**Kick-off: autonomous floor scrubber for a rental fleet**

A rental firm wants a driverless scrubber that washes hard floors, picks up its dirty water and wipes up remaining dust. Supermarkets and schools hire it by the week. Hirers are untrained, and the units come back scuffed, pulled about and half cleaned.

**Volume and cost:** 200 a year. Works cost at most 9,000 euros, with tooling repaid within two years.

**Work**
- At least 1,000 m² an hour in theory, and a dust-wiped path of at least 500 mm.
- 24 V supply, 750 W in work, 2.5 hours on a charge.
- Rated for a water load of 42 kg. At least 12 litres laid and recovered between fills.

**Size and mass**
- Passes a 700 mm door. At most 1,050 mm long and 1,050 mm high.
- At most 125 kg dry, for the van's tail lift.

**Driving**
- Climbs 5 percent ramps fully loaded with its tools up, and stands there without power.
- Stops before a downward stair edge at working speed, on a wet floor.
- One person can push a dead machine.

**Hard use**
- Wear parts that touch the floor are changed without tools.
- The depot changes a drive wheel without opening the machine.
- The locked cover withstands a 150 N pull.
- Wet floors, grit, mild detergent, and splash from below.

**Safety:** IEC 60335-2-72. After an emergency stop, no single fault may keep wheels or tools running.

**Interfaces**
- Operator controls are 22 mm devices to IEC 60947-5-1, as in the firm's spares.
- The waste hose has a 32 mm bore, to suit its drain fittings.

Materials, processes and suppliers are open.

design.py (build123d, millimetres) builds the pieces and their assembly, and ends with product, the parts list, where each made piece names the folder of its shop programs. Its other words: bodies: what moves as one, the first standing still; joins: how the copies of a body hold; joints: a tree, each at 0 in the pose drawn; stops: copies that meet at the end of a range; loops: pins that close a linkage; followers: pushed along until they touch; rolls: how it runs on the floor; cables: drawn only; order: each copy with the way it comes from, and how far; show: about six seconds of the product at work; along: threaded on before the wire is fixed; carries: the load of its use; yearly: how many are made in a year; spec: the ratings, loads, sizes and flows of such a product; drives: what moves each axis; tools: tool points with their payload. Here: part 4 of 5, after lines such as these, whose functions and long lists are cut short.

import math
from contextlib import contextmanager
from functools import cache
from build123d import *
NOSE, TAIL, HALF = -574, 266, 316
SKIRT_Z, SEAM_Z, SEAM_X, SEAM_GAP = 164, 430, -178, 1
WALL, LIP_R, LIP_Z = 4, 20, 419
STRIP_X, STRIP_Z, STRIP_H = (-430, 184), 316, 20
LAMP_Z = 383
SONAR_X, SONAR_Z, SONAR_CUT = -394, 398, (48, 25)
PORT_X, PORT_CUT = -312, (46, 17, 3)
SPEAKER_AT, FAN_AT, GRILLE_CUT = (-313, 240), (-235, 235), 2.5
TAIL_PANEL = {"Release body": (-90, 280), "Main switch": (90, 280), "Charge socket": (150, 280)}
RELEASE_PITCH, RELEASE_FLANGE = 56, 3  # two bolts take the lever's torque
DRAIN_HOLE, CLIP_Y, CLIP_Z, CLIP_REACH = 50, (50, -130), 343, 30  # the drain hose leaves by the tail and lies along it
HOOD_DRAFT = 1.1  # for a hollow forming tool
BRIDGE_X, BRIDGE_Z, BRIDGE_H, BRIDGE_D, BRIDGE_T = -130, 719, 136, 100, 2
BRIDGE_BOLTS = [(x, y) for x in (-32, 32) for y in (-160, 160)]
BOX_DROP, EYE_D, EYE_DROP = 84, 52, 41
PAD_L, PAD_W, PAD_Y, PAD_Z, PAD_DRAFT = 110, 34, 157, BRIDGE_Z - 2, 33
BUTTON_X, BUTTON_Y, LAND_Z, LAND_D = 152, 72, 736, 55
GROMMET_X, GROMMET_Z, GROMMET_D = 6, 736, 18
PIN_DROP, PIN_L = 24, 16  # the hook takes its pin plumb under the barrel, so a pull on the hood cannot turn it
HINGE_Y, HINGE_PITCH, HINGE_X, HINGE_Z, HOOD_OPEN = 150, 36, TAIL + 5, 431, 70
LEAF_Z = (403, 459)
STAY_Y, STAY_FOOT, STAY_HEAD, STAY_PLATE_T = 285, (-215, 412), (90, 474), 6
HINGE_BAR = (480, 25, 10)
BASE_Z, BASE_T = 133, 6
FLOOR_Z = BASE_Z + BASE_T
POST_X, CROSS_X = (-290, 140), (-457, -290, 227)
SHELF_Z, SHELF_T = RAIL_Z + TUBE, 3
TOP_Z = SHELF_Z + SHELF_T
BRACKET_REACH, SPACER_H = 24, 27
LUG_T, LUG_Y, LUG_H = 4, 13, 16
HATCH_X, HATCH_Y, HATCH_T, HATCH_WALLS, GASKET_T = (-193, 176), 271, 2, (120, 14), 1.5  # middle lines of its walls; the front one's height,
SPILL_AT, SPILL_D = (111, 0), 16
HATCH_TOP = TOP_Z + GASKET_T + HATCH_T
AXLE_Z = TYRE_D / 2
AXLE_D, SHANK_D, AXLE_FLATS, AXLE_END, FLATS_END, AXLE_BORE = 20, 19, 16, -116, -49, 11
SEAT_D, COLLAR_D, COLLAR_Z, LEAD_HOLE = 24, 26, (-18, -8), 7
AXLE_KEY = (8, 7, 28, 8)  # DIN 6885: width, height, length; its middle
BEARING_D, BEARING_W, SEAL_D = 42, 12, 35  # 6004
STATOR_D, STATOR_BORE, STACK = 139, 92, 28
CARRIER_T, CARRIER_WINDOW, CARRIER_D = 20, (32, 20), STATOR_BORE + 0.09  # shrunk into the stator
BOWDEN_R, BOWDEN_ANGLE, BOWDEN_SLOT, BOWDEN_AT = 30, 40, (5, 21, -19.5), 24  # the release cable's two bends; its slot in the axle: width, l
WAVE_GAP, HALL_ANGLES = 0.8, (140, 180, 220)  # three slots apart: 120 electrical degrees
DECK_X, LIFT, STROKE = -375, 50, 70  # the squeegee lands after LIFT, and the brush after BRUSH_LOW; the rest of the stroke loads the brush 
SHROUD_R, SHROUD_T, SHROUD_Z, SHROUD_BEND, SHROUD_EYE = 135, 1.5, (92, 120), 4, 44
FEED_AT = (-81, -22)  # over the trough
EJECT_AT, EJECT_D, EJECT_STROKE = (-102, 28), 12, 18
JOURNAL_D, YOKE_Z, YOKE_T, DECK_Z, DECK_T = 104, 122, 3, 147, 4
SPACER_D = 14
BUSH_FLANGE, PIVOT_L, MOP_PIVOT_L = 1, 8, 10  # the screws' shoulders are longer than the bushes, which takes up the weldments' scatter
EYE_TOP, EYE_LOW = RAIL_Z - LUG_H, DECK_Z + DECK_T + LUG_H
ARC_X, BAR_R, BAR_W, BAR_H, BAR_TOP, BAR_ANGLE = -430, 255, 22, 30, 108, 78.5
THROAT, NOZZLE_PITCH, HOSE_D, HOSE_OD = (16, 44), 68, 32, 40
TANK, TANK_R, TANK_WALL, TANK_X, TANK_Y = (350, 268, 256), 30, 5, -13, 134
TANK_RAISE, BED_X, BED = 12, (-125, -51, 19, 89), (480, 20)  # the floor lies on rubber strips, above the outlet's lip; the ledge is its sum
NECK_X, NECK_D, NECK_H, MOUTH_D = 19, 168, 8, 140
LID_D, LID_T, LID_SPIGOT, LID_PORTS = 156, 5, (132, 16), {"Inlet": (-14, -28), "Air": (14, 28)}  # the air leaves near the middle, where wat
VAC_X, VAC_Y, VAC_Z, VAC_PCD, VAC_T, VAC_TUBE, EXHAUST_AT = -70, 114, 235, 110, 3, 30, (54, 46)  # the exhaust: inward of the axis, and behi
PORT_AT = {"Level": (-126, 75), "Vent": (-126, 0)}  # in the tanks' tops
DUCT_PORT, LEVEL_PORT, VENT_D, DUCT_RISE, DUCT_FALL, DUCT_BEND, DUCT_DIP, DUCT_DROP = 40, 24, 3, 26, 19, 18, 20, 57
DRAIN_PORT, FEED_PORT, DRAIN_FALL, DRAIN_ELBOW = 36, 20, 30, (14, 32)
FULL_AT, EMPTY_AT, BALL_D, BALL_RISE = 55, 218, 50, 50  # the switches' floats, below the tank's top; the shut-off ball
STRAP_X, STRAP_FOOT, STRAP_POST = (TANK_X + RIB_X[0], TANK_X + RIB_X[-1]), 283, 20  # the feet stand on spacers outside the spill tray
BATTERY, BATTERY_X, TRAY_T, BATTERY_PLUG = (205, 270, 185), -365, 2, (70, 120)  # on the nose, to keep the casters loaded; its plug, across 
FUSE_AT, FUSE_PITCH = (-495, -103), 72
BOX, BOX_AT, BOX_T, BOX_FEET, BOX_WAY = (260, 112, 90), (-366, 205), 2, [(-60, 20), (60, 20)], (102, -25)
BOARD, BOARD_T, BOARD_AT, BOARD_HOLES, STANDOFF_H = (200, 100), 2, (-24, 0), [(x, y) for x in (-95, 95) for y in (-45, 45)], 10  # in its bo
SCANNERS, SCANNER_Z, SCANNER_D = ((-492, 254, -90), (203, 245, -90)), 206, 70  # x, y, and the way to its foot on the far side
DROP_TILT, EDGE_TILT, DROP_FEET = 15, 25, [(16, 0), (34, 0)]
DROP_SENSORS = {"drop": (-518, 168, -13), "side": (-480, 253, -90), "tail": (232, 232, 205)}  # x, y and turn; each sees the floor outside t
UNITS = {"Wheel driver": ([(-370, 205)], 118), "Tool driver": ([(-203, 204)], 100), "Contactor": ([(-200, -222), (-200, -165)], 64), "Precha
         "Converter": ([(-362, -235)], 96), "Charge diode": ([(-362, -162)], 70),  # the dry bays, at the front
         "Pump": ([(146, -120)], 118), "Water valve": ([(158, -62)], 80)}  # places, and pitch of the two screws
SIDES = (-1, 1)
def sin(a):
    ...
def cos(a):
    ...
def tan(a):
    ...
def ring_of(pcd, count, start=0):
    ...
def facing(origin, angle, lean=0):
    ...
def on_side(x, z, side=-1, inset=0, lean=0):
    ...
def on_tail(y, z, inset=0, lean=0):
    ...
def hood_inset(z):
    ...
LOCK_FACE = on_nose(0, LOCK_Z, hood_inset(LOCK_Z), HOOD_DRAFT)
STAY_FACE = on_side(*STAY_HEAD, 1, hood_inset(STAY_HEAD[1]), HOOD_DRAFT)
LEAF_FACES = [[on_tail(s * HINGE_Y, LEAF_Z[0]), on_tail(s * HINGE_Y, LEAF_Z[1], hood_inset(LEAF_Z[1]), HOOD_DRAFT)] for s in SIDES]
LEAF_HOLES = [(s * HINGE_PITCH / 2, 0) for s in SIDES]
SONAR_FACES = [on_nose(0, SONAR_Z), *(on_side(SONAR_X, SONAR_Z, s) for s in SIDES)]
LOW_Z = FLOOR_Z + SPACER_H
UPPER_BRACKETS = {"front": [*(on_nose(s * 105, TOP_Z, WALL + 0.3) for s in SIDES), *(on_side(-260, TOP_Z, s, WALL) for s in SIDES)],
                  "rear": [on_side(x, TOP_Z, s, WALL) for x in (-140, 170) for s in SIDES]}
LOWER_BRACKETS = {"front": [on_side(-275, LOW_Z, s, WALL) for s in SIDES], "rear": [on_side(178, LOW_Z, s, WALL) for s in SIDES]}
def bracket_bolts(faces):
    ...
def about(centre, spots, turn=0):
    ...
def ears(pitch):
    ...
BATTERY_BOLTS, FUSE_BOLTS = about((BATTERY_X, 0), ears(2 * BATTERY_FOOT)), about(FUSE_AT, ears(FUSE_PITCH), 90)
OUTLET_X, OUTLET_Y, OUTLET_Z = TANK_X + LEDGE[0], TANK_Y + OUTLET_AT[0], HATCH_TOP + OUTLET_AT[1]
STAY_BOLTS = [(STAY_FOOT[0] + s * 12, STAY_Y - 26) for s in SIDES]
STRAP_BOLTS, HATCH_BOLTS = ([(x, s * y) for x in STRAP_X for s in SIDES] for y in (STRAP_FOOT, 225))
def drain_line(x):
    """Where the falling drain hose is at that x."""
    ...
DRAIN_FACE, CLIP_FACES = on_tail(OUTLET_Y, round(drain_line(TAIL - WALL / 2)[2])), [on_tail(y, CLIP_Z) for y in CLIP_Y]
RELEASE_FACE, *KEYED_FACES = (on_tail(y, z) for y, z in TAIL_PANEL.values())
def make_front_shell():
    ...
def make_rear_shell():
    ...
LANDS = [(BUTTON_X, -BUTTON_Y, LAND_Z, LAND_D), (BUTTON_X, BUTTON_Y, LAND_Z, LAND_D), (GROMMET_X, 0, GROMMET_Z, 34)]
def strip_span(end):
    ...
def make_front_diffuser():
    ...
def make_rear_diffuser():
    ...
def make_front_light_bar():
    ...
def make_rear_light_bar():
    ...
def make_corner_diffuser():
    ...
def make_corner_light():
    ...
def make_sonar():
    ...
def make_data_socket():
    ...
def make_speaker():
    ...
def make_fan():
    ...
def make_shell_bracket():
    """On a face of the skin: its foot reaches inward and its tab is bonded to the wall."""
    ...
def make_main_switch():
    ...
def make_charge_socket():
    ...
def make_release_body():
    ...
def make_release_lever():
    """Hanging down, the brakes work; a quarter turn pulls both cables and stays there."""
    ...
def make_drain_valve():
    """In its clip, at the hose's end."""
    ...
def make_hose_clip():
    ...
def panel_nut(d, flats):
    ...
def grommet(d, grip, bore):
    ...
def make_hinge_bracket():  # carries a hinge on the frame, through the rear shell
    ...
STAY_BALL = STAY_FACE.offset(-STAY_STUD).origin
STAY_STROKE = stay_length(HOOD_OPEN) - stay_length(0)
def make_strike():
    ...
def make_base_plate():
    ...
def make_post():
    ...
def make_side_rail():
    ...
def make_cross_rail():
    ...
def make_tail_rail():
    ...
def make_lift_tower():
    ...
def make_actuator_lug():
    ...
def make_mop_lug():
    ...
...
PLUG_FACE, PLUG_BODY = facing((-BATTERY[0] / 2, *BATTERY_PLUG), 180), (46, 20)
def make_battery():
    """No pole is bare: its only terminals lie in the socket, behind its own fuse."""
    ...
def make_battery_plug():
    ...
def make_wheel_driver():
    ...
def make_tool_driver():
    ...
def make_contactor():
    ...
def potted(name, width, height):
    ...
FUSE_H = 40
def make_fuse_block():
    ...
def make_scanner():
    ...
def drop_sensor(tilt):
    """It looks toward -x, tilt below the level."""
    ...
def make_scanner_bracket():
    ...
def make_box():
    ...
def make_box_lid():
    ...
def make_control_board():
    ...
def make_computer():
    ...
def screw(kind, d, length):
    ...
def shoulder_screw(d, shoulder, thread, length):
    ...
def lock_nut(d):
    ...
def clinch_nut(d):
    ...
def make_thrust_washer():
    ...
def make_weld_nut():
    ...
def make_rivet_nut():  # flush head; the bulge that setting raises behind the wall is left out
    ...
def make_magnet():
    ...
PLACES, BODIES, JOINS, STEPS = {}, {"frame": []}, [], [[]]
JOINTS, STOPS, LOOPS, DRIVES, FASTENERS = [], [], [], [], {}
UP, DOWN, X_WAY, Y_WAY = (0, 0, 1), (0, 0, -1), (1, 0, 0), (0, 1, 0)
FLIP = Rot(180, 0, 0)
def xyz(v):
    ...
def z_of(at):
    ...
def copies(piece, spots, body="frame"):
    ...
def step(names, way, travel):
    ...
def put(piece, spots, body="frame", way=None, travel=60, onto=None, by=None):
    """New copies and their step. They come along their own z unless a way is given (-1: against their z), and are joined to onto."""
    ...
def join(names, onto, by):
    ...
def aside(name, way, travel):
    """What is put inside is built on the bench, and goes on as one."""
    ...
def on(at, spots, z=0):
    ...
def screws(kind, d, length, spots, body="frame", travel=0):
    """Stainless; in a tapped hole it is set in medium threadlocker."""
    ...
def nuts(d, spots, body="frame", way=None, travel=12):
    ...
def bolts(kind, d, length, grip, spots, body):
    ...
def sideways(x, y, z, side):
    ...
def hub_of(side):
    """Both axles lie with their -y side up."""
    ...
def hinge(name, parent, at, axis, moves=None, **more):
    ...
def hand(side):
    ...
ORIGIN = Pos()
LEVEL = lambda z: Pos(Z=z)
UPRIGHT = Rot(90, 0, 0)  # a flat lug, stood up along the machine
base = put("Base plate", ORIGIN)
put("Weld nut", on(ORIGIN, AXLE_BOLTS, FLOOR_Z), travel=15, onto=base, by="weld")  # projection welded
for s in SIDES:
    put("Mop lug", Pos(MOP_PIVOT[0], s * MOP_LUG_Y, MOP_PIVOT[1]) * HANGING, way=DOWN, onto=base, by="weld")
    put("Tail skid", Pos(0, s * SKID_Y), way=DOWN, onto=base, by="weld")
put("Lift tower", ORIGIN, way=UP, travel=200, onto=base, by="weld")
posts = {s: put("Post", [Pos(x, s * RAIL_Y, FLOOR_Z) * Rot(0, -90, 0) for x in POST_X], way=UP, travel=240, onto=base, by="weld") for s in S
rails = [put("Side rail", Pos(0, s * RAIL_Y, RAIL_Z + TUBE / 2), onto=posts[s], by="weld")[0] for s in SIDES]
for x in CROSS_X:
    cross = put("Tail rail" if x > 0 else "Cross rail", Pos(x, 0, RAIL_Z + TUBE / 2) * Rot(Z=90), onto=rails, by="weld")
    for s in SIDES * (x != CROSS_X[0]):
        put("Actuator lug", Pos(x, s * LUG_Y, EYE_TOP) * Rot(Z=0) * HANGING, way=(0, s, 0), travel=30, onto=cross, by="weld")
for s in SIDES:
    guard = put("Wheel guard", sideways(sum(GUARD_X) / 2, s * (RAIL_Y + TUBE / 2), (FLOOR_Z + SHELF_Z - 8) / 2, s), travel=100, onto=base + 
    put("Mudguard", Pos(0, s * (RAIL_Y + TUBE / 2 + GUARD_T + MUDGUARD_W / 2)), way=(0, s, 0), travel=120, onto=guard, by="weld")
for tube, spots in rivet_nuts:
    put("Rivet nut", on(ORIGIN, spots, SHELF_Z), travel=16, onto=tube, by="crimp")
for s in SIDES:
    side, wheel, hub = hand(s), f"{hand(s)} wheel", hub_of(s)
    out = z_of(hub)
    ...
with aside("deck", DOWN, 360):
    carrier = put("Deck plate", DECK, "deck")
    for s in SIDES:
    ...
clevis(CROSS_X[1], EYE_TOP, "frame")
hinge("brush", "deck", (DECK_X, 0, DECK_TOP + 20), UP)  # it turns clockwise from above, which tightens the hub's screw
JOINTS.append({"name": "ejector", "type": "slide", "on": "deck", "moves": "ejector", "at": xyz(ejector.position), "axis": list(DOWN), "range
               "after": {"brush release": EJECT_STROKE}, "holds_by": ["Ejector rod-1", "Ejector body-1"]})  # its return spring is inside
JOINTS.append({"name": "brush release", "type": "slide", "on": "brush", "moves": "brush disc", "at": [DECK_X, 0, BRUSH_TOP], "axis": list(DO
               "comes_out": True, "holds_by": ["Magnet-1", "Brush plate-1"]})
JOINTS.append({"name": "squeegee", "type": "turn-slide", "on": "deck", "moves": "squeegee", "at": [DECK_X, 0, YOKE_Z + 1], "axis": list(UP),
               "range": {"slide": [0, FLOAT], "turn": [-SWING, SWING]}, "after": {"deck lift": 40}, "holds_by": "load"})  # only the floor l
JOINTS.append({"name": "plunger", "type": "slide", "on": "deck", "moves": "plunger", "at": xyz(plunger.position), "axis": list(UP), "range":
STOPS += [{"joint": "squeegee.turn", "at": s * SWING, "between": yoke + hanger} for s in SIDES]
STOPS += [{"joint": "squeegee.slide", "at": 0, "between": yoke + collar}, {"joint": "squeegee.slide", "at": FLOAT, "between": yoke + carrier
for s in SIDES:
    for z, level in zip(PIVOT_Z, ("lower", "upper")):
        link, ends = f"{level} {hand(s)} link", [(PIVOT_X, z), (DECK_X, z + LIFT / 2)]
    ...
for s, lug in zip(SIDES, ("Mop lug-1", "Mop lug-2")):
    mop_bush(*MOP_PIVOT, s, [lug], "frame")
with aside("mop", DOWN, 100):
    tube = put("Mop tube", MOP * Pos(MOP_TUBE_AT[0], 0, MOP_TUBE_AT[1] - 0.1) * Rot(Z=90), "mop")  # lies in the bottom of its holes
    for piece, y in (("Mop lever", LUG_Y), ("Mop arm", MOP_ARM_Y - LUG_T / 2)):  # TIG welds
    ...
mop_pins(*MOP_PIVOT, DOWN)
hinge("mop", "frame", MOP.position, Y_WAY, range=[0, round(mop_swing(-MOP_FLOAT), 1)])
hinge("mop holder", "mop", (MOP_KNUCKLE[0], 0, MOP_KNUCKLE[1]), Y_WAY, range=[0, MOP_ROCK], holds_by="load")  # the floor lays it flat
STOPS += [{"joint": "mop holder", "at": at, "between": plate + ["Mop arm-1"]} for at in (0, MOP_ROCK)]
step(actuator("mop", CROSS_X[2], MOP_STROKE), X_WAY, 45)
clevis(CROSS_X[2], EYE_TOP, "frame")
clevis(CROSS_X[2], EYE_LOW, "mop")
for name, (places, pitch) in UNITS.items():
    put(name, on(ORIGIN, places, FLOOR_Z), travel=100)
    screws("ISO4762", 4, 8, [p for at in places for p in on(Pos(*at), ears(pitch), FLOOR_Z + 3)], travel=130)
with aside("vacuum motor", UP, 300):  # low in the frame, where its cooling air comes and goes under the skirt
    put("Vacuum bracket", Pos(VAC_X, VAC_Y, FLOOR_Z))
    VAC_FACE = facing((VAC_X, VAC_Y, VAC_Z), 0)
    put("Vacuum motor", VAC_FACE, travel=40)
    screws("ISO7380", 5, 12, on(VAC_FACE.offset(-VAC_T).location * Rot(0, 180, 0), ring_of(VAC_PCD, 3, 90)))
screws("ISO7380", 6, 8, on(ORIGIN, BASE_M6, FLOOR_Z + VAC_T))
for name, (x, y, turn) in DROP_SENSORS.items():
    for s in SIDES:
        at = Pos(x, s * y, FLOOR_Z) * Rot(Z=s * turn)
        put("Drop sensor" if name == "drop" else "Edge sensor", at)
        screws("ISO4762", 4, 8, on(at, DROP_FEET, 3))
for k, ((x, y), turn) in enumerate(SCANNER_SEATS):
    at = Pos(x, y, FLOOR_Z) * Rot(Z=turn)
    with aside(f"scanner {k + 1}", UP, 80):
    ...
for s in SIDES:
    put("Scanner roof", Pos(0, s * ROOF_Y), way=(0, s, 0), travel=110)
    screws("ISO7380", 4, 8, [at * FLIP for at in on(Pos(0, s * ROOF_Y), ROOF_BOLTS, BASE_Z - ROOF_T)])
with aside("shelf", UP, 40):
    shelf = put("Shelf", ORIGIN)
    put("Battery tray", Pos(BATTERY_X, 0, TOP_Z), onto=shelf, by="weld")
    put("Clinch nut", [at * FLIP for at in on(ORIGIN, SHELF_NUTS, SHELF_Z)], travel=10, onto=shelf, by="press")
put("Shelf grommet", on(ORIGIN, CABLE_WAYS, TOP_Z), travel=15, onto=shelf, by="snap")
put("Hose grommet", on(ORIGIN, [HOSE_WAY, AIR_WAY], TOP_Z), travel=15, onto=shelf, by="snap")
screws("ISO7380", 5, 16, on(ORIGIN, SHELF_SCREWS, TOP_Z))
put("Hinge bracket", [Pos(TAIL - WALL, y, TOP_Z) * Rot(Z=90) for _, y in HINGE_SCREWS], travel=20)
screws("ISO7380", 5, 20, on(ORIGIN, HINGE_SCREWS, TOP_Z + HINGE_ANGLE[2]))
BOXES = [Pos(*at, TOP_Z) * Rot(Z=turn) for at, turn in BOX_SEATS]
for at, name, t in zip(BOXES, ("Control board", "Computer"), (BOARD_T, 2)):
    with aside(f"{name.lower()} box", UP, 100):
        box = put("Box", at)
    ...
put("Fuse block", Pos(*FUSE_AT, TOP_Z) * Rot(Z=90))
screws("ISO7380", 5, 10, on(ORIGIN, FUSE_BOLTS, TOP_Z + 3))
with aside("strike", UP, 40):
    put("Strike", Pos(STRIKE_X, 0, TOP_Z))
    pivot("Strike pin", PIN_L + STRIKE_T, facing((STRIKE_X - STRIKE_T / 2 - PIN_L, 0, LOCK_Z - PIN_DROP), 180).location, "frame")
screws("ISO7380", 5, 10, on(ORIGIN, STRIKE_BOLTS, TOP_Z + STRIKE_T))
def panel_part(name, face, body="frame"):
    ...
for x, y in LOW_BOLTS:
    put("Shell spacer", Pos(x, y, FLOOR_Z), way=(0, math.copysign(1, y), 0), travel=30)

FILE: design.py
for end, half in ((-1, "front"), (1, "rear")):
    with aside(f"{half} shell", (end, 0, 0), 450):
        shell = put(f"{half.capitalize()} shell", ORIGIN)
        for face in UPPER_BRACKETS[half]:
            put("Shell bracket", face, way=-1, onto=shell, by="glue")
        for face in LOWER_BRACKETS[half]:
            bracket = put("Shell bracket", face, way=-1, onto=shell, by="glue")
            put("Clinch nut", on(ORIGIN, bracket_bolts([face]), LOW_Z + 2), travel=10, onto=bracket, by="press")
        for s in SIDES:
            face = on_side(sum(strip_span(end)) / 2, STRIP_Z, s)
            bar = put(f"{half.capitalize()} light bar", face, way=-1, travel=20, onto=shell, by="glue")
            put(f"{half.capitalize()} diffuser", face, travel=20, onto=bar, by="glue")
        if end < 0:
            for s in SIDES:
                at, inward = LEVEL(LAMP_Z) * Rot(X=90 + 90 * s), (sin(45), -s * sin(45), 0)
                lamp = put("Corner light", at, way=inward, travel=30, onto=shell, by="glue")
                put("Corner diffuser", at, way=-Vector(inward), travel=30, onto=lamp, by="glue")
            put("Sonar", SONAR_FACES, travel=30, onto=shell, by="glue")
            put("Data socket", on_side(PORT_X, SONAR_Z), travel=30, onto=shell, by="glue")
            put("Speaker", on_side(*SPEAKER_AT, inset=WALL), way=-1, travel=30, onto=shell, by="glue")
            put("Fan", on_side(*FAN_AT, inset=WALL), way=-1, travel=30, onto=shell, by="glue")
        else:
            for name, face in zip(list(TAIL_PANEL)[1:], KEYED_FACES):
                panel_part(name, face)
            put("Release body", RELEASE_FACE, travel=70)
            put("Wide washer", [at * FLIP for at in on(RELEASE_FACE, ears(RELEASE_PITCH), -WALL)], travel=20)
            bolts("ISO7380", 5, 16, RELEASE_FLANGE + WALL + 1.2, on(RELEASE_FACE, ears(RELEASE_PITCH), RELEASE_FLANGE), "frame")
            lever = put("Release lever", RELEASE_FACE, "brake release", travel=30)
            clips = put("Hose clip", CLIP_FACES, travel=20)
            bolts("ISO7380", 5, 16, 5 + WALL, [face.offset(5).location for face in CLIP_FACES], "frame")
            put("Drain valve", CLIP_FACES[1], travel=40, onto=clips[1:], by="snap")
    screws("ISO7380", 5, 10, on(ORIGIN, bracket_bolts(UPPER_BRACKETS[half]), TOP_Z + 2))
    screws("ISO7380", 5, 40, [at * FLIP for at in on(ORIGIN, bracket_bolts(LOWER_BRACKETS[half]), BASE_Z)])
hinge("brake release", "frame", RELEASE_FACE.origin, X_WAY, range=[0, 90], holds_by=lever + ["Release body-1"])

BATTERY_SEAT = Pos(BATTERY_X, 0, TOP_Z + TRAY_T)
battery = put("Battery", BATTERY_SEAT, travel=200)
put("Battery strap", Pos(BATTERY_X, 0, TOP_Z) * Rot(Z=90), travel=200)
screws("ISO7380", 5, 10, on(ORIGIN, BATTERY_BOLTS, TOP_Z + 2))
put("Hatch gasket", ORIGIN, travel=60)
with aside("spill tray", UP, 60):
    tray = put("Hatch", ORIGIN)
    put("Spill drain", Pos(*SPILL_AT, HATCH_TOP), travel=40)
    put("Drain nut", Pos(*SPILL_AT, HATCH_TOP - HATCH_T) * FLIP, travel=40)
    put("Tank bed", [Pos(TANK_X + x, 0, HATCH_TOP + TANK_RAISE / 2) * Rot(Z=90) for x in BED_X], travel=30, onto=tray, by="glue")
screws("ISO7380", 5, 10, on(ORIGIN, HATCH_BOLTS, HATCH_TOP))  # bedded in sealant

for s, name, switch in zip(SIDES, ("Clean tank", "Recovery tank"), ("Empty switch", "Full switch")):
    at = Pos(TANK_X, s * TANK_Y, HATCH_TOP)
    ports, mouth = {port: at * face.location for port, (face, _) in tank_ports(s > 0).items()}, at * Pos(NECK_X, 0, TANK[2] + NECK_H)
    with aside(name.lower(), UP, 300):
        vessel = put(name, at)
        put(switch, ports["Level"], travel=TANK[2], onto=vessel, by="press")
        if s > 0:
            put("Drain tail", ports["Outlet"] * Rot(Z=90), travel=20, onto=vessel, by="weld")  # spin welded
            lid_seal = put("Lid seal", mouth, travel=15, onto=vessel, by="snap")
        else:
            tail = put("Outlet tail", ports["Outlet"], travel=20, onto=vessel, by="weld")
            put("Strainer", ports["Outlet"], travel=30, onto=tail, by="press")  # a push fitting with its own O-ring and collet
            put("Tank cap", mouth, travel=30, onto=vessel, by="press")
put("Strap spacer", on(ORIGIN, STRAP_BOLTS, TOP_Z), travel=40)
put("Tank strap", [Pos(x, 0, TOP_Z + STRAP_POST) for x in STRAP_X], travel=300)
screws("ISO7380", 5, 30, on(ORIGIN, STRAP_BOLTS, TOP_Z + STRAP_POST + 1))
LID = Pos(TANK_X + NECK_X, TANK_Y, LID_Z)

with aside("tank lid", UP, 170):
    lid = put("Tank lid", LID)
    for port, name, run in zip(("Inlet", "Air"), ("Inlet bend", "Air duct"), (INLET_RUN, AIR_RUN)):
        at = LID * Pos(*LID_PORTS[port])
        seal = put("Duct grommet", at, travel=15, onto=lid, by="snap")
        duct = put(name, at * Rot(Z=math.degrees(math.atan2(-run.Y, -run.X))), travel=60, onto=seal, by="press")
        if port == "Inlet":
            put("Debris basket", at, way=DOWN, travel=30, onto=duct, by="press")
        else:
            shut_off = copies("Air filter", at) + copies("Float ball", at, "float ball")
            step(shut_off, DOWN, 30)
            join(shut_off[:1], duct, "press")
join(lid, lid_seal, "press")
JOINTS.append({"name": "float ball", "type": "slide", "on": "frame", "moves": "float ball", "at": xyz((at * LEVEL(BALL_SHUT - BALL_RISE)).position), "axis": list(UP),
               "range": [0, BALL_RISE], "holds_by": "load"})
BATTERY_SOCKET = BATTERY_SEAT * PLUG_FACE.location
put("Battery plug", BATTERY_SOCKET, travel=25, onto=battery, by="press")  # pulled, it isolates the whole machine

STAY_ANGLE = math.degrees(math.atan2(STAY_BALL.X - STAY_FOOT[0], STAY_BALL.Z - STAY_FOOT[1]))
STAY = Pos(STAY_FOOT[0], STAY_Y, STAY_FOOT[1]) * Rot(0, STAY_ANGLE, 0)
with aside("gas spring", UP, 120):  # in the shop its plate is bonded into the hood first, and the socket is clipped on with the hood open
    put("Stay bracket", Pos(STAY_FOOT[0], STAY_Y, TOP_Z))
    stay = copies("Stay tube", STAY, "stay tube") + copies("Stay rod", STAY, "stay rod")
    step(stay + copies("Ball stud", STAY_FACE, "hood"), Y_WAY, 30)
    stay_plate = put("Stay plate", STAY_FACE.offset(-WALL - STAY_PLATE_T), "hood", travel=12)
    put("Pivot screw", sideways(STAY_FOOT[0], STAY_Y + PIVOT_L / 2, STAY_FOOT[1], 1), travel=24)
    nuts(6, sideways(STAY_FOOT[0], STAY_Y - PIVOT_L / 2 - 3, STAY_FOOT[1], -1))
screws("ISO7380", 5, 10, on(ORIGIN, STAY_BOLTS, TOP_Z + 3))

BRIDGE = Pos(BRIDGE_X, 0, BRIDGE_Z)
LIDAR = BRIDGE * LEVEL(BRIDGE_H)
EYE_FACE = facing((BRIDGE_X - BRIDGE_D / 2, 0, BRIDGE_Z + BRIDGE_H - EYE_DROP), 180)
with aside("hood", UP, 330):
    hood = put("Hood", ORIGIN, "hood")
    seal = put("Hood seal", ORIGIN, "hood", DOWN, 20, hood, "glue")
    put("Hinge bar", on_tail(0, LEAF_Z[1], hood_inset(LEAF_Z[1]), HOOD_DRAFT).offset(-WALL - HINGE_BAR[2] / 2), "hood", -1, 20, hood, "glue")  # polyurethane, which gives
    join(stay_plate, hood, "glue")
    put("Foot gasket", [BRIDGE, BRIDGE * Rot(Z=180)], "hood", travel=10)
    with aside("bridge", UP, 40):
        bridge = put("Bridge", BRIDGE, "hood")
        box = put("Bridge box", BRIDGE, "hood", DOWN, 140, bridge, "weld")
        step(copies("Lidar base", LIDAR, "hood") + copies("Lidar window", LIDAR, "hood") + copies("Lidar cap", LIDAR, "hood"), UP, 20)
        screws("ISO4762", 6, 12, [LIDAR * LEVEL(-BRIDGE_T) * FLIP], "hood", 100)
        put("Camera", EYE_FACE, "hood", -1, 110, box, "glue")
    put("Wide washer", [at * FLIP for at in on(BRIDGE, BRIDGE_BOLTS, PAD_Z - WALL - BRIDGE_Z)], "hood", travel=40)
    bolts("ISO4762", 5, 16, BRIDGE_T + BRIDGE_Z - PAD_Z + WALL + 1.2, on(BRIDGE, BRIDGE_BOLTS, BRIDGE_T), "hood")
    put("Hood grommet", Pos(GROMMET_X, 0, GROMMET_Z), "hood", travel=15, onto=hood, by="snap")
    step(copies("Stop button", Plane(LANDS[0][:3]), "hood") + copies("Stop button head", Plane(LANDS[0][:3]), "hood"), UP, 60)
    put("Panel nut", Pos(LANDS[0][:3]) * LEVEL(-WALL) * FLIP, "hood", travel=50)
    panel_part("Start button", Plane(LANDS[1][:3]), "hood")
    lock = put("Lock body", LOCK_FACE, "hood", travel=25)
    put("Lock nut", LOCK_FACE.offset(-WALL - 0.1).location * FLIP, "hood", travel=20)
    barrel = put("Lock barrel", LOCK_FACE, "lock", -1, 30)
    bunch = [("Key", ORIGIN), ("Key ring", Pos(0, -18, 24) * UPRIGHT), ("Spare key", Pos(0, -30, 24) * Rot(0, 90, 0))]
    step([copies(name, LOCK_FACE.location * at, "keys")[0] for name, at in bunch], LOCK_FACE.z_dir, 25)
for low, up in LEAF_FACES:
    step(copies("Body leaf", low) + copies("Hood leaf", up, "hood"), X_WAY, 20)
    screws("ISO7380", 5, 12, on(low, LEAF_HOLES, 2.5))
    screws("ISO7380", 5, 16, on(up, LEAF_HOLES, 2.5), "hood")
hinge("hood", "frame", (HINGE_X, 0, HINGE_Z), Y_WAY, range=[0, HOOD_OPEN], holds_by=stay)  # by gas pressure, not friction: it lifts the hood from 20 degrees on
hinge("lock", "hood", LOCK_FACE.offset(-8).origin, -LOCK_FACE.z_dir, range=[0, 90], holds_by=barrel + lock)
JOINTS.append({"name": "keys", "type": "slide", "on": "lock", "moves": "keys", "at": xyz(LOCK_FACE.origin), "axis": xyz(LOCK_FACE.z_dir), "range": [0, 20], "loose": True})
hinge("stay", "frame", STAY.position, Y_WAY, "stay tube", range=[-15, 1])
JOINTS.append({"name": "stay stroke", "type": "slide", "on": "stay tube", "moves": "stay rod", "at": xyz((STAY * LEVEL(100)).position), "axis": xyz(z_of(STAY)), "range": [0, round(STAY_STROKE, 1)], "holds_by": stay})
LOOPS.append({"between": ["stay rod", "hood"], "at": xyz(STAY_BALL), "type": "ball"})
STOPS += [{"joint": "hood", "at": 0, "between": seal + ["Front shell-1"]}, {"joint": "hood", "at": HOOD_OPEN, "between": stay[::-1]}]

# Rails
#   25.6 V         (29.2 V full) battery, behind its protection board and 100 A fuse > battery plug > fuse block and minus bus
#   charge, 15 A   charge socket (30 A) > diode, so that its pins are dead > 20 A fuse; the plug's pilot bridge bars driving
#   24 V drives    60 A fuse > contactor A > contactor B > wheel driver and tool driver (each 2 x 30 A peak, 10 mm2)
#   24 V, 6 A      10 A fuse > main switch > control board (own 7.5 A fuse), which makes its 5 V and 3.3 V
#   24 V tools     control board > relay A > relay B > actuators, brakes, pump, valve, the drivers' enable inputs, and by a diode the precharge resistor (5 A)
#   12 V, 6 A      control board > converter > computer, which feeds lidar (12 V), camera, scanners and speaker (5 V)
# Drivers and inputs
#   hub motors, Hall and encoder boards            wheel driver, one hybrid lead each through the axle; it ramps at 0.8 m/s2 at most
#   brakes                                         their own switch on the control board, by the same leads; they lift once the wheels hold torque,
#                                                  and an 18 V clamp lets them set in 50 ms; before each run the driver tries them with 10 Nm
#   brush motor 13 A, vacuum motor 16 A            tool driver, soft start; the full switch, or the fall in current of a blocked vacuum motor, stops pump and valve
#   deck and mop actuators 1.3 A                   H-bridges on the control board
#   pump, valve, fan, lights, contactor coils      low-side switches on the control board
#   sonars, drop and edge sensors, level switches, start button, charger pilot, release lever, the contactors' mirror contacts
#                                                  inputs of the control board; CAN links it to the computer and both drivers
# Stop: each of the button's two break contacts has its own lead and input. A feeds the coils of contactor A and relay A, B those of contactor B and relay B.
#   Either one alone takes the supply from every motor and sets the brakes; channels that disagree, or a contactor or relay that stays shut, bar the next start
# Drops: no floor at any sensor sets the brakes at once, without the ramp. The nose pair looks 660 ahead of the casters; from 1.2 m/s the machine needs
#   100 (80 ms) + 400 on a wet floor. The side pair looks 300 outside the tyres, and the tail pair 540 behind the axle, for reversing at 0.3 m/s (50 to stop)
# Pushing: the lever at the tail lifts both brakes by cable, without any power, and its switch bars driving
# Each lead ends in a plug or ring lug and is tied to the rails, and each hose is pushed over its tail and clipped; these small parts are not drawn
CABLES = []
LEAD, LIVE, HOSE, BOWDEN = "black rubber", "#b3261e rubber", "#c9d6dc plastic", "#8c8c88 plastic"
LOOM_Y, LOOM_Z, LOOM_TOP, LOOM_PITCH = 158, 344, 446, 2.6
PLUG_PITCH, PLUG_Y = 13, 41
PLUG_ROWS = (("Left sonar", "Left drop", "Front sonar", "Deck lift", "Brakes", "Valve", "Pump", "Supply", "Fan", "Left lights", "Contactor A", "Right sonar", "Contactor B", "Right drop"),
             ("Clean level", "Wheel driver", "Precharge", "Tool driver", "Mop lift", "Computer", "Waste level", "Converter", "Right lights", "Start", "Charger", "Release", "Stop A", "Stop B"))
EDGE_PLUGS = ("Left side", "Left tail", "Right side", "Right tail")
PLUGS = {name: ((k - (len(row) - 1) / 2) * PLUG_PITCH, s * PLUG_Y) for row, s in zip(PLUG_ROWS, SIDES) for k, name in enumerate(row)}  # on the control board
PLUGS |= {name: (-84, (k - 1.5) * PLUG_PITCH) for k, name in enumerate(EDGE_PLUGS)}
LANES = ([], [])


def cable(d, finish, *corners, r=0):
    """Straight runs between corners, bent at four diameters. A corner is a point on the frame or (body, point); from one body to the next it hangs free."""
    bodies, points = zip(*((c[0], Vector(c[1])) if isinstance(c, tuple) and isinstance(c[0], str) else ("frame", Vector(c)) for c in corners))
    ways, lengths = zip(*(((b - a).normalized(), (b - a).length) for a, b in zip(points, points[1:])))
    through = [(bodies[0], points[0], ways[0])]
    for k in range(1, len(ways)):
        room = [lengths[j] * (0.9 if j in (0, len(ways) - 1) else 0.49) for j in (k - 1, k)]
        cut = min((r or 4 * d) * tan(ways[k - 1].get_angle(ways[k]) / 2), *room)
        before, after = bodies[k - 1] != bodies[k], bodies[k + 1] != bodies[k]
        if not before:
            through.append((bodies[k], points[k] - ways[k - 1] * (room[0] if after else cut), ways[k - 1]))
        if not after:
            through.append((bodies[k], points[k] + ways[k] * (room[1] if before else cut), ways[k]))
    through.append((bodies[-1], points[-1], ways[-1]))
    CABLES.append({"d": d, "finish": finish, "through": [[body, xyz(p), xyz(way)] for body, p, way in through]})


def loom(source, side=0, x=None):
    """From a plug of the board or from the computer, out of its box in the next free lane, and under the shelf to one side and along it as far as x."""
    box = source not in PLUGS
    k = len(LANES[box])
    LANES[box].append(source)
    a, b = about((0, 0), [(LOOM_PITCH * math.sqrt(k + 0.5), 0)], 137.5 * k)[0]
    inside = lambda *points: [(BOXES[box] * Pos(p)).position for p in points]
    wx, wy, high = BOX_WAY[0] + a, BOX_WAY[1] + b, LOOM_TOP - TOP_Z + a
    if box:
        top = inside((BOARD_AT[0] + 85, 6 * k - 30, 38 + a), (wx, wy, 38 + a))
    else:
        px, py = about(BOARD_AT, [PLUGS[source]])[0]
        top = inside((px, py, STANDOFF_H + 8), (px, py, high), (wx, wy, high))
    under = inside((wx, wy, -18))[0]
    cross, y, z = BOX_WAYS[box][0] + 7 + 0.6 * a, side * (LOOM_Y + 0.7 * b), LOOM_Z + 0.7 * a
    return [*top, under, (cross, under.Y, z), *[(cross, y, z)] * abs(side), *[(x, y, z)] * (x is not None)]


def onto(x, y, z, rise=60):
    return [(x, y, z + rise), (x, y, z)]


def into(face, depth, reach=30):
    return [face.offset(-depth - reach).origin, face.offset(-depth).origin]


def stud(unit, dx, dy, height, k=0):
    x, y = UNITS[unit][0][k]
    return x + dx, y + dy, FLOOR_Z + height


def wheel_terminal(k):
    return stud("Wheel driver", 12 * k - 40, -48.5, 22)


def tool_terminal(k):
    return stud("Tool driver", 14 * k - 28, -39.5, 22)


def on_body(body, *points):
    return [(body, p) for p in points]


def fused(k, way, dx, dy, z):
    """From the k-th terminal under the fuse block's cover, down through a grommet to that height."""
    x, y, top = FUSE_AT[0] + 12 * (k % 3 - 1), FUSE_AT[1] + 20 - 14 * (k // 3), TOP_Z + FUSE_H
    return [(x, y, top), (x, y, top + 34 + 4 * k), (way[0] + dx, way[1] + dy, top + 34 + 4 * k), (way[0] + dx, way[1] + dy, z)]


def to_panel(name, depth, dy):
    y, z = TAIL_PANEL[name]
    return [(TAIL - depth - 45, y + dy, z), (TAIL - depth, y + dy, z)]


A_IN, A_OUT, B_IN, B_OUT = (stud("Contactor", dx, 0, 68, k) for k, dx in ((0, -13), (0, 13), (1, 13), (1, -13)))

# Power
for s, finish in zip(SIDES, (LIVE, LEAD)):
    x, y, z = (BATTERY_SOCKET * Pos(s * 10, -PLUG_BODY[1] / 2, 22 + s * 5)).position
    cable(8, finish, (x, y, z), (x, y - 20, z - 30), (x - 10, -20, z + 12 - s * 5), *onto(FUSE_AT[0] - s * 10, FUSE_AT[1] - 20, TOP_Z + FUSE_H, 75))
cable(8, LIVE, *fused(2, POWER_WAY, 0, -5, 335), (-440, -128, 318), (-300, -128, 318), (-250, -150, 300), *onto(*A_IN, 70))
cable(8, LIVE, *onto(*A_OUT, 45)[::-1], *onto(*B_IN, 45))
cable(2.5, LIVE, *loom("Precharge", -1, -230), *onto(*stud("Precharge resistor", 16, 0, 16), 120))
cable(2.5, LIVE, *onto(B_OUT[0], B_OUT[1] + 6, B_OUT[2], 16)[::-1], *onto(*stud("Precharge resistor", -16, 0, 16), 68))
for k, terminal in enumerate((wheel_terminal, tool_terminal)):
    x, z = -150 + 8 * k, 306 + 8 * k
    cable(6, LIVE, *onto(B_OUT[0] + 6 * k - 3, *B_OUT[1:], z - B_OUT[2])[::-1], (x, -120, z), (x, 146, z), (terminal(4)[0], 146, z), *onto(*terminal(4), 60))
    cable(6, LEAD, *fused(5 - k, POWER_WAY, 8 * k - 4, 4, 322 + 7 * k), (-470, 142, 322 + 7 * k), (terminal(3)[0], 142, 322 + 7 * k), *onto(*terminal(3), 60))
cable(5, LIVE, *fused(1, FEED_WAY, 0, -5, 320), (-440, -150, 290), *onto(*stud("Charge diode", -16, 0, 22), 70))
cable(5, LIVE, *onto(*stud("Charge diode", 16, 0, 22), 140)[::-1], (-300, -140, 326), (-125, -140, 326), (-125, 166, 326), (130, 166, 326), *to_panel("Charge socket", 34, 4))
cable(5, LEAD, *fused(3, FEED_WAY, -4, 3, 336), (-480, 136, 336), (-300, 146, 332), (130, 146, 326), *to_panel("Charge socket", 34, -4))
cable(4, LIVE, *fused(0, FEED_WAY, 4, 4, 346), (-480, 130, 346), (-300, 142, 340), (110, 142, 334), *to_panel("Main switch", 45, -4))
cable(4, LIVE, *loom("Supply", 1, 120), *to_panel("Main switch", 45, 4))
cable(4, LEAD, *loom("Supply", -1, -470), *fused(7, FEED_WAY, 5, -2, 350)[::-1])
cable(4, LEAD, *loom("Converter"), *onto(*stud("Converter", 28, 0, 30), 90))
cable(4, LEAD, *loom("12 V", -1), *onto(*stud("Converter", -28, 0, 30), 90))
cable(4, LEAD, *loom("Computer", 1, -380), *loom("CAN", 1)[::-1])

# Motors and brakes
for s in SIDES:
    hub, (x, y, z) = hub_of(s), wheel_terminal(s > 0)
    local = lambda *points: [(hub * Pos(p)).position for p in points]
    cable(6.5, LEAD, (x, y, z), (x, y, 296 + 4 * s), (-125, 150, 296 + 4 * s), (-100, 20 + 4 * s, 322), (24, s * 12, 322), (24, s * 12, 120), *local((0, BUNG_LEAD, AXLE_END - 60), (0, BUNG_LEAD, LEAD_Z)))
    cable(3.5, LEAD, *local((0, BUNG_LEAD, LEAD_Z), (0, 32, LEAD_Z), (0, 42, -17.5), (0, 54, -17.5)))
    cable(1.5, LEAD, *local((-1, BUNG_LEAD, LEAD_Z), (-1, 19, LEAD_Z), (-26, 26, -15), (-26, 26, -STACK / 2 - 6)))
    cable(1.5, LIVE, *local((1, BUNG_LEAD, LEAD_Z), (1, 19, LEAD_Z), (5, 30, LEAD_Z), (5, 30, COLLAR_Z[1] + CARRIER_T)))
    back = COLLAR_Z[1] + CARRIER_T
    knee = back - BOWDEN_R * tan(BOWDEN_ANGLE / 2)
    cable(3, BOWDEN, *to_panel("Release body", 60, s * 4)[::-1], (66, -30 + s * 8, 270), (66, -30 + s * 8, 170), (50, s * 4, AXLE_Z - BUNG_CABLE),
          *local((0, BUNG_CABLE, AXLE_END - 70), (0, BUNG_CABLE, AXLE_END)), r=40)
    cable(3, BOWDEN, *local((0, BUNG_CABLE, AXLE_END), (0, BUNG_CABLE, knee - (BOWDEN_AT + BUNG_CABLE) / tan(BOWDEN_ANGLE)), (0, -BOWDEN_AT, knee), (0, -BOWDEN_AT, back + 4)), r=BOWDEN_R)
cable(7, LEAD, *onto(*tool_terminal(0), 125)[::-1], (-500, 125, 286), (-500, 125, 190), *on_body("deck", (-500, 0, 190), (-500, 0, 298), (DECK_X - 61, 0, 298)))
cable(8, LEAD, *onto(*tool_terminal(1), 115)[::-1], (-130, 176, 276), (-90, 176, 314), (125, 150, 314), (125, VAC_Y, VAC_Z), (VAC_X + 155, VAC_Y, VAC_Z))

# Loom, left side
for k, name in enumerate(("Contactor A", "Contactor B")):
    cable(4, LEAD, *loom(name), *onto(*stud("Contactor", 0, -17, 56, k), 100))
cable(3, LEAD, *loom("Fan"), *into(on_side(*FAN_AT), WALL + 20))
cable(3, LEAD, *loom("Speaker", -1), (-340, -225, 300), *into(on_side(*SPEAKER_AT), WALL + 19))
cable(5, LEAD, *loom("Data socket", -1), (PORT_X - 20, -240, 335), *onto(PORT_X, -299, SONAR_Z - 8.4, -54))
cable(3, LEAD, *loom("Front sonar", -1, -480), (NOSE + 30, -60, 335), *onto(NOSE + 11, 0, SONAR_Z - 12.4, -45))
for k, name in enumerate(("Clean level", "Waste level")):
    (x, y), (port_x, port_y), z = (LEVEL_WAY[0], LEVEL_WAY[1] + 6 * k - 3), about((TANK_X, SIDES[k] * TANK_Y), [PORT_AT["Level"]])[0], TANK_TOP + 9
    over = [(-196, 20, TANK_TOP - 60), (-196, port_y, TANK_TOP - 60), (-196, port_y, z)] if k else [(x, y, z)]
    cable(3, LEAD, *loom(name, -1), (x, y, 340), (x, y, 540), *over, (port_x - 8, port_y, z))
cable(4, LEAD, *loom("Pump", -1, 160), *onto(*stud("Pump", 30, 0, 53), 70))
cable(3, LEAD, *loom("Valve", -1, 110), *onto(*stud("Water valve", 0, 0, 66), 110))
cable(3, LEAD, *loom("Release", -1, 120), *to_panel("Release body", 60, 0))
UNDER_HOOD = {"Stop A": (BUTTON_X + 9.5, -BUTTON_Y, LAND_Z - 34), "Stop B": (BUTTON_X + 9.5, -BUTTON_Y, LAND_Z - 43), "Start": (BUTTON_X + 9.5, BUTTON_Y, LAND_Z - 30)}
for k, (name, d) in enumerate((("Lidar", 6), ("Camera", 3.5), ("Stop A", 4), ("Stop B", 4), ("Start", 3))):
    (x, y), z = about(HOOD_WAY, ring_of(11, 5))[k], 700 - 7 * (k % 2)
    rise = [*loom(name, -1, x), (x, y, 340), (x, y, 500), *on_body("hood", (x + 20, 8 * k - 60, 440), (x + 20, 8 * k - 60, z))]
    if name in UNDER_HOOD:
        end = UNDER_HOOD[name]
        cable(d, LEAD, *rise, *on_body("hood", (190, *end[1:]), end))
    elif name == "Lidar":
        cable(d, LEAD, *rise, *on_body("hood", (GROMMET_X + 2, 0, z), (GROMMET_X + 2, 0, 770)))
        cable(d, LEAD, *on_body("hood", (GROMMET_X + 2, 0, 770), (GROMMET_X + 2, 0, BRIDGE_Z + BRIDGE_H + 12), (BRIDGE_X + 63, 0, BRIDGE_Z + BRIDGE_H + 12)), r=64)
    else:
        cable(d, LEAD, *rise, *on_body("hood", (GROMMET_X - 3.5, 0, z), (GROMMET_X - 3.5, 0, 765), (-60, 0, EYE_FACE.origin.Z - 14), (BRIDGE_X - 22, 0, EYE_FACE.origin.Z - 14)))

# Loom, right side
for tool, x in (("deck", CROSS_X[1]), ("mop", CROSS_X[2])):
    cable(4, LEAD, *loom(f"{tool.capitalize()} lift", 1, x - 30), (x - 30, 125, 300), *on_body(f"{tool} actuator", (x, 105, 300), (x, 105, EYE_TOP - 26), (x, 57, EYE_TOP - 26)))
cable(5, LEAD, *loom("Wheel driver", 1, wheel_terminal(6)[0]), *onto(*wheel_terminal(6), 80))
cable(4, LEAD, *loom("Brakes", 1, wheel_terminal(7)[0]), *onto(*wheel_terminal(7), 80))
cable(4, LEAD, *loom("Tool driver", 1, tool_terminal(2)[0]), *onto(*tool_terminal(2), 80))
cable(3, LEAD, *loom("Charger", 1, 140), *to_panel("Charge socket", 34, 0))

# Both sides: scanners, drop sensors, sonars and lights
for s in SIDES:
    for x, y, _ in SCANNERS:
        cable(4, LEAD, *loom("Scanner", s, x), (x, s * (y - 75), 310), (x, s * (y - 75), SCANNER_Z + 6), (x, s * (y - SCANNER_D / 2), SCANNER_Z + 6))
    for (name, (x, y, _)), (down_x, down_y) in zip(DROP_SENSORS.items(), ((-490, 168), (-445, 253), (236, 186))):
        cable(3, LEAD, *loom(f"{hand(s).capitalize()} {name}", s, down_x - 20 * (x > 0)), *onto(down_x, s * down_y, FLOOR_Z + 46, 125), *onto(x, s * y, FLOOR_Z + 22, 24))
    cable(3, LEAD, *loom(f"{hand(s).capitalize()} sonar", s, SONAR_X), (SONAR_X, s * 260, 345), *onto(SONAR_X, s * 301, SONAR_Z - 12.4, -40))
    behind = lambda x: into(on_side(x, STRIP_Z, s), WALL + 7, 20)
    cable(3, LEAD, *loom(f"{hand(s).capitalize()} lights", s, -360), (-360, s * 230, 335), *behind(-360))
    cable(3, LEAD, *behind(SEAM_X - 25)[::-1], *behind(SEAM_X + 25))
    cable(3, LEAD, *behind(STRIP_X[0] + 20)[::-1], (-470, s * 262, 340), (-484, s * 259, LAMP_Z - 4), (-505.5, s * 280.5, LAMP_Z - 4))

# Water: clean tank > cock and strainer > pump > valve > brush; squeegee > basket > recovery tank > drain hose and valve; spill tray > floor
# Air: recovery tank > float shut-off > duct > vacuum motor > floor. The 32 hoses are 40 outside, with push-on cuffs at the lid's ducts, and the squeegee's stretches
DUCT_HOSE, FEED, VALVE_Y = "#303030 rubber", (DECK_X + FEED_AT[0], FEED_AT[1]), UNITS["Water valve"][0][0][1]
cable(15, HOSE, *onto(OUTLET_X + STRAINER_AT, -OUTLET_Y, OUTLET_Z - STRAINER_LOW, -75)[::-1], (170, -150, 305), *onto(*stud("Pump", -30, -18, 76), 70))
cable(16, HOSE, *onto(*SPILL_AT, HATCH_TOP - 32, -80)[::-1], *onto(76, 24, 100, 90))
cable(8, HOSE, *onto(*stud("Pump", -30, 18, 76), 30)[::-1], (235, -95, 245), stud("Water valve", 77, 0, 22), stud("Water valve", 30, 0, 22))
cable(8, HOSE, stud("Water valve", -30, 0, 22), stud("Water valve", -70, 0, 22), (40, VALVE_Y, 296), (-360, VALVE_Y, 296), (-405, VALVE_Y + 1, 296), *on_body("deck", *onto(*FEED, SHROUD_Z[1] + 20, 146)))
cable(HOSE_OD, DUCT_HOSE, *on_body("squeegee", *onto(ARC_X + BAR_R, 0, BAR_TOP + 44, 40)[::-1]), (*HOSE_WAY, 330), (*HOSE_WAY, 440), (*HOSE_WAY, LID_Z - DUCT_DROP))
cable(HOSE_OD, DUCT_HOSE, (*AIR_WAY, LID_Z - DUCT_DROP), (*AIR_WAY, VAC_Z), (VAC_X - VAC_TUBE, VAC_Y, VAC_Z), r=90)
cable(HOSE_OD, DUCT_HOSE, *onto(VAC_X + EXHAUST_AT[1], VAC_Y - EXHAUST_AT[0], VAC_Z - 70, -45)[::-1])
cable(HOSE_OD, DUCT_HOSE, drain_line(OUTLET_X + DRAIN_ELBOW[0] + DRAIN_ELBOW[1] * cos(DRAIN_FALL)), drain_line(TAIL + 60), (TAIL + CLIP_REACH, CLIP_Y[0] + 60, CLIP_Z),
      (TAIL + CLIP_REACH, CLIP_Y[1] + 60, CLIP_Z), r=55)

if __name__ == "__main__":
    def each(piece, shape):
        return [at * shape for at in PLACES[piece]]

    assembly = Compound(children=[
        *each("Base plate", make_base_plate()),  # Base plate
        *each("Weld nut", make_weld_nut()),  # Weld nut
        *each("Mop lug", make_mop_lug()),  # Mop lug
        *each("Tail skid", make_tail_skid()),  # Tail skid
        *each("Lift tower", make_lift_tower()),  # Lift tower
        *each("Battery tray", make_battery_tray()),  # Battery tray
        *each("Post", make_post()),  # Post
        *each("Side rail", make_side_rail()),  # Side rail
        *each("Cross rail", make_cross_rail()),  # Cross rail
        *each("Tail rail", make_tail_rail()),  # Tail rail
        *each("Actuator lug", make_actuator_lug()),  # Actuator lug
        *each("Wheel guard", make_wheel_guard()),  # Wheel guard
        *each("Mudguard", make_mudguard()),  # Mudguard
        *each("Rivet nut", make_rivet_nut()),  # Rivet nut
        *each("Axle", make_axle()),  # Axle
        *each("Axle key", feather_key(*AXLE_KEY[:3])),  # Axle key
        *each("Stator carrier", make_stator_carrier()),  # Stator carrier
        *each("Stator core", make_stator_core()),  # Stator core
        *each("Stator coil", make_stator_coil()),  # Stator coil
        *each("Hall board", make_hall_board()),  # Hall board
        *each("Brake body", make_brake_body()),  # Brake body
        *each("Brake disc", make_brake_disc()),  # Brake disc
        *each("Inner cover", make_inner_cover()),  # Inner cover

        *each("Bearing inner ring", make_bearing_inner()),  # Bearing inner ring
        *each("Bearing outer ring", make_bearing_outer()),  # Bearing outer ring
        *each("Shaft seal", ring(SEAL_D + 0.3, AXLE_D, 0, 7)),  # Shaft seal
        *each("Encoder ring", ring(58, 50.06, -23, -19)),  # Encoder ring
        *each("Rim", make_rim()),  # Rim
        *each("Magnet ring", make_magnet_ring()),  # Magnet ring
        *each("Button screw M5x16", screw("ISO7380", 5, 16)),  # Button screw M5x16
        *each("Tyre", make_tyre()),  # Tyre
        *each("Tyre band", make_tyre_band()),  # Tyre band
        *each("Outer cover", make_outer_cover()),  # Outer cover
        *each("Cap screw M5x16", screw("ISO4762", 5, 16)),  # Cap screw M5x16
        *each("Lead bung", make_lead_bung()),  # Lead bung
        *each("Wave washer", ring(26, AXLE_D + 0.2, 0, WAVE_GAP)),  # Wave washer
        *each("Brake pin", make_brake_pin()),  # Brake pin
        *each("Axle block", make_axle_block()),  # Axle block
        *each("Cap screw M8x25", screw("ISO4762", 8, 25)),  # Cap screw M8x25
        *each("Cap screw M8x45", screw("ISO4762", 8, 45)),  # Cap screw M8x45
        *each("Splash plate", make_splash_plate()),  # Splash plate
        *each("Button screw M4x8", screw("ISO7380", 4, 8)),  # Button screw M4x8
        *each("Caster plate", make_caster_plate()),  # Caster plate
        *each("Caster fork", make_caster_fork()),  # Caster fork
        *each("Caster hub", make_caster_hub()),  # Caster hub
        *each("Caster tread", make_caster_tread()),  # Caster tread
        *each("Button screw M8x60", screw("ISO7380", 8, 60)),  # Button screw M8x60
        *each("Lock nut M8", lock_nut(8)),  # Lock nut M8
        *each("Caster block", make_caster_block()),  # Caster block
        *each("Lock nut M6", lock_nut(6)),  # Lock nut M6
        *each("Button screw M6x20", screw("ISO7380", 6, 20)),  # Button screw M6x20
        *each("Deck plate", make_deck_plate()),  # Deck plate
        *each("Deck cheek", make_deck_cheek()),  # Deck cheek
        *each("Brush gearmotor", make_gearmotor()),  # Brush gearmotor
        *each("Brush shaft", make_gearmotor_shaft()),  # Brush shaft
        *each("Actuator case", make_actuator_case()),  # Actuator case
        *each("Actuator rod", make_actuator_rod()),  # Actuator rod
        *each("Clevis screw", shoulder_screw(8, 2 * LUG_Y + LUG_T, 6, 11)),  # Clevis screw
        *each("Squeegee bar", make_squeegee_bar()),  # Squeegee bar
        *each("Front blade", make_front_blade()),  # Front blade
        *each("Front strap", make_front_strap()),  # Front strap
        *each("Button screw M4x12", screw("ISO7380", 4, 12)),  # Button screw M4x12
        *each("Rear blade", make_rear_blade()),  # Rear blade
        *each("Rear strap", make_rear_strap()),  # Rear strap
        *each("Roller bracket", roller_bracket(-1)),  # Roller bracket
        *each("Right roller bracket", roller_bracket(1)),  # Right roller bracket
        *each("Thumb screw", thumb_screw(12)),  # Thumb screw
        *each("Short thumb screw", thumb_screw(6)),  # Short thumb screw
        *each("Roller", make_roller()),  # Roller
        *each("Eccentric", make_eccentric()),  # Eccentric
        *each("Nozzle", make_nozzle()),  # Nozzle
        *each("Cap screw M4x12", screw("ISO4762", 4, 12)),  # Cap screw M4x12
        *each("Spacer", ring(SPACER_D, 6.4, 0, DECK_Z - SHROUD_Z[1])),  # Spacer
        *each("Yoke", make_yoke()),  # Yoke
        *each("Star knob", make_star_knob()),  # Star knob
        *each("Caster shim", make_caster_shim()),  # Caster shim
        *each("Long thumb screw", thumb_screw(16)),  # Long thumb screw
        *each("Small caster plate", make_trailer_plate()),  # Small caster plate
        *each("Small caster fork", make_trailer_fork()),  # Small caster fork
        *each("Small caster wheel", make_trailer_wheel()),  # Small caster wheel
        *each("Lock nut M4", lock_nut(4)),  # Lock nut M4
        *each("Collar", make_collar()),  # Collar
        *each("Hanger screw", shoulder_screw(8, DECK_Z - YOKE_Z, 6, 11)),  # Hanger screw
        *each("Plunger body", make_plunger_body()),  # Plunger body
        *each("Plunger pin", make_plunger_pin()),  # Plunger pin
        *each("Shroud", make_shroud()),  # Shroud
        *each("Skirt", make_skirt()),  # Skirt
        *each("Skirt band", make_skirt_band()),  # Skirt band
        *each("Feed nipple", make_feed_nipple()),  # Feed nipple
        *each("Ejector body", make_ejector_body()),  # Ejector body
        *each("Ejector rod", make_ejector_rod()),  # Ejector rod
        *each("Ejector nut", panel_nut(EJECT_D, 17)),  # Ejector nut
        *each("Button screw M6x45", screw("ISO7380", 6, 45)),  # Button screw M6x45
        *each("Shaft key", feather_key(*SHAFT_KEY[:3])),  # Shaft key
        *each("Brush hub", make_brush_hub()),  # Brush hub
        *each("Magnet", make_magnet()),  # Magnet
        *each("Brush pilot", make_brush_pilot()),  # Brush pilot
        *each("Brush plate", make_brush_plate()),  # Brush plate
        *each("Brush", make_brush()),  # Brush
        *each("Lift link", make_lift_link()),  # Lift link
        *each("Bush", make_bush()),  # Bush
        *each("Pivot screw", shoulder_screw(8, PIVOT_L, 6, 11)),  # Pivot screw
        *each("Thrust washer", make_thrust_washer()),  # Thrust washer
        *each("Mop screw", shoulder_screw(8, MOP_PIVOT_L, 6, 11)),  # Mop screw
        *each("Mop tube", make_mop_tube()),  # Mop tube
        *each("Tube plug", make_tube_plug()),  # Tube plug
        *each("Mop plate", make_mop_plate()),  # Mop plate
        *each("Mop ear", make_mop_ear()),  # Mop ear
        *each("Mop arm", make_mop_arm()),  # Mop arm
        *each("Mop lever", make_mop_lever()),  # Mop lever
        *each("Mop holder", make_mop_holder()),  # Mop holder
        *each("Mop loop", make_mop_loop()),  # Mop loop
        *each("Button screw M4x10", screw("ISO7380", 4, 10)),  # Button screw M4x10
        *each("Mop pad", make_mop_pad()),  # Mop pad
        *each("Wheel driver", make_wheel_driver()),  # Wheel driver
        *each("Cap screw M4x8", screw("ISO4762", 4, 8)),  # Cap screw M4x8
        *each("Tool driver", make_tool_driver()),  # Tool driver
        *each("Contactor", make_contactor()),  # Contactor
        *each("Precharge resistor", potted("Precharge resistor", 16, 16)),  # Precharge resistor
        *each("Charge diode", potted("Charge diode", 36, 22)),  # Charge diode
        *each("Drop sensor", drop_sensor(DROP_TILT)),  # Drop sensor
        *each("Edge sensor", drop_sensor(EDGE_TILT)),  # Edge sensor
        *each("Fuse block", make_fuse_block()),  # Fuse block
        *each("Pump", make_pump()),  # Pump
        *each("Water valve", make_water_valve()),  # Water valve
        *each("Strainer", make_strainer()),  # Strainer
        *each("Scanner bracket", make_scanner_bracket()),  # Scanner bracket
        *each("Scanner", make_scanner()),  # Scanner
        *each("Scanner roof", make_scanner_roof()),  # Scanner roof
        *each("Button screw M3x8", screw("ISO7380", 3, 8)),  # Button screw M3x8
        *each("Shelf", make_shelf()),  # Shelf
        *each("Clinch nut", clinch_nut(5)),  # Clinch nut
        *each("Shelf grommet", grommet(WAY_D, SHELF_T, WAY_D - 6)),  # Shelf grommet
        *each("Hose grommet", grommet(HOSE_WAY_D, SHELF_T, HOSE_WAY_D - 6)),  # Hose grommet
        *each("Hinge bracket", make_hinge_bracket()),  # Hinge bracket
        *each("Button screw M5x20", screw("ISO7380", 5, 20)),  # Button screw M5x20
        *each("Box", make_box()),  # Box
        *each("Standoff", ring(4.2, 3, 0, STANDOFF_H)),  # Standoff
        *each("Small clinch nut", clinch_nut(4)),  # Small clinch nut
        *each("Box grommet", grommet(BOX_WAY_D, SHELF_T + BOX_T, BOX_WAY_D - 6)),  # Box grommet
        *each("Converter", potted("Converter", 40, 30)),  # Converter
        *each("Computer", make_computer()),  # Computer
        *each("Control board", make_control_board()),  # Control board
        *each("Box lid", make_box_lid()),  # Box lid
        *each("Strike", make_strike()),  # Strike
        *each("Strike pin", shoulder_screw(8, PIN_L, 6, 11)),  # Strike pin
        *each("Button screw M5x10", screw("ISO7380", 5, 10)),  # Button screw M5x10
        *each("Shell spacer", ring(12, 5.3, 0, SPACER_H)),  # Shell spacer
        *each("Front shell", make_front_shell()),  # Front shell
        *each("Shell bracket", make_shell_bracket()),  # Shell bracket
        *each("Front light bar", make_front_light_bar()),  # Front light bar
        *each("Front diffuser", make_front_diffuser()),  # Front diffuser
        *each("Corner light", make_corner_light()),  # Corner light
        *each("Corner diffuser", make_corner_diffuser()),  # Corner diffuser
        *each("Sonar", make_sonar()),  # Sonar
        *each("Data socket", make_data_socket()),  # Data socket
        *each("Speaker", make_speaker()),  # Speaker
        *each("Fan", make_fan()),  # Fan
        *each("Button screw M5x40", screw("ISO7380", 5, 40)),  # Button screw M5x40
        *each("Rear shell", make_rear_shell()),  # Rear shell
        *each("Rear light bar", make_rear_light_bar()),  # Rear light bar
        *each("Rear diffuser", make_rear_diffuser()),  # Rear diffuser
        *each("Main switch", make_main_switch()),  # Main switch
        *each("Panel nut", panel_nut(22, 27)),  # Panel nut
        *each("Charge socket", make_charge_socket()),  # Charge socket
        *each("Release body", make_release_body()),  # Release body
        *each("Release lever", make_release_lever()),  # Release lever
        *each("Hose clip", make_hose_clip()),  # Hose clip
        *each("Drain valve", make_drain_valve()),  # Drain valve
        *each("Battery", make_battery()),  # Battery
        *each("Battery plug", make_battery_plug()),  # Battery plug
        *each("Battery strap", make_battery_strap()),  # Battery strap
        *each("Button screw M6x8", screw("ISO7380", 6, 8)),  # Button screw M6x8
        *each("Hatch gasket", make_hatch_gasket()),  # Hatch gasket
        *each("Hatch", make_hatch()),  # Hatch
        *each("Spill drain", make_spill_drain()),  # Spill drain
        *each("Drain nut", panel_nut(SPILL_D, 22)),  # Drain nut
        *each("Tank bed", make_tank_bed()),  # Tank bed
        *each("Clean tank", make_clean_tank()),  # Clean tank
        *each("Outlet tail", make_outlet_tail()),  # Outlet tail
        *each("Drain tail", make_drain_tail()),  # Drain tail
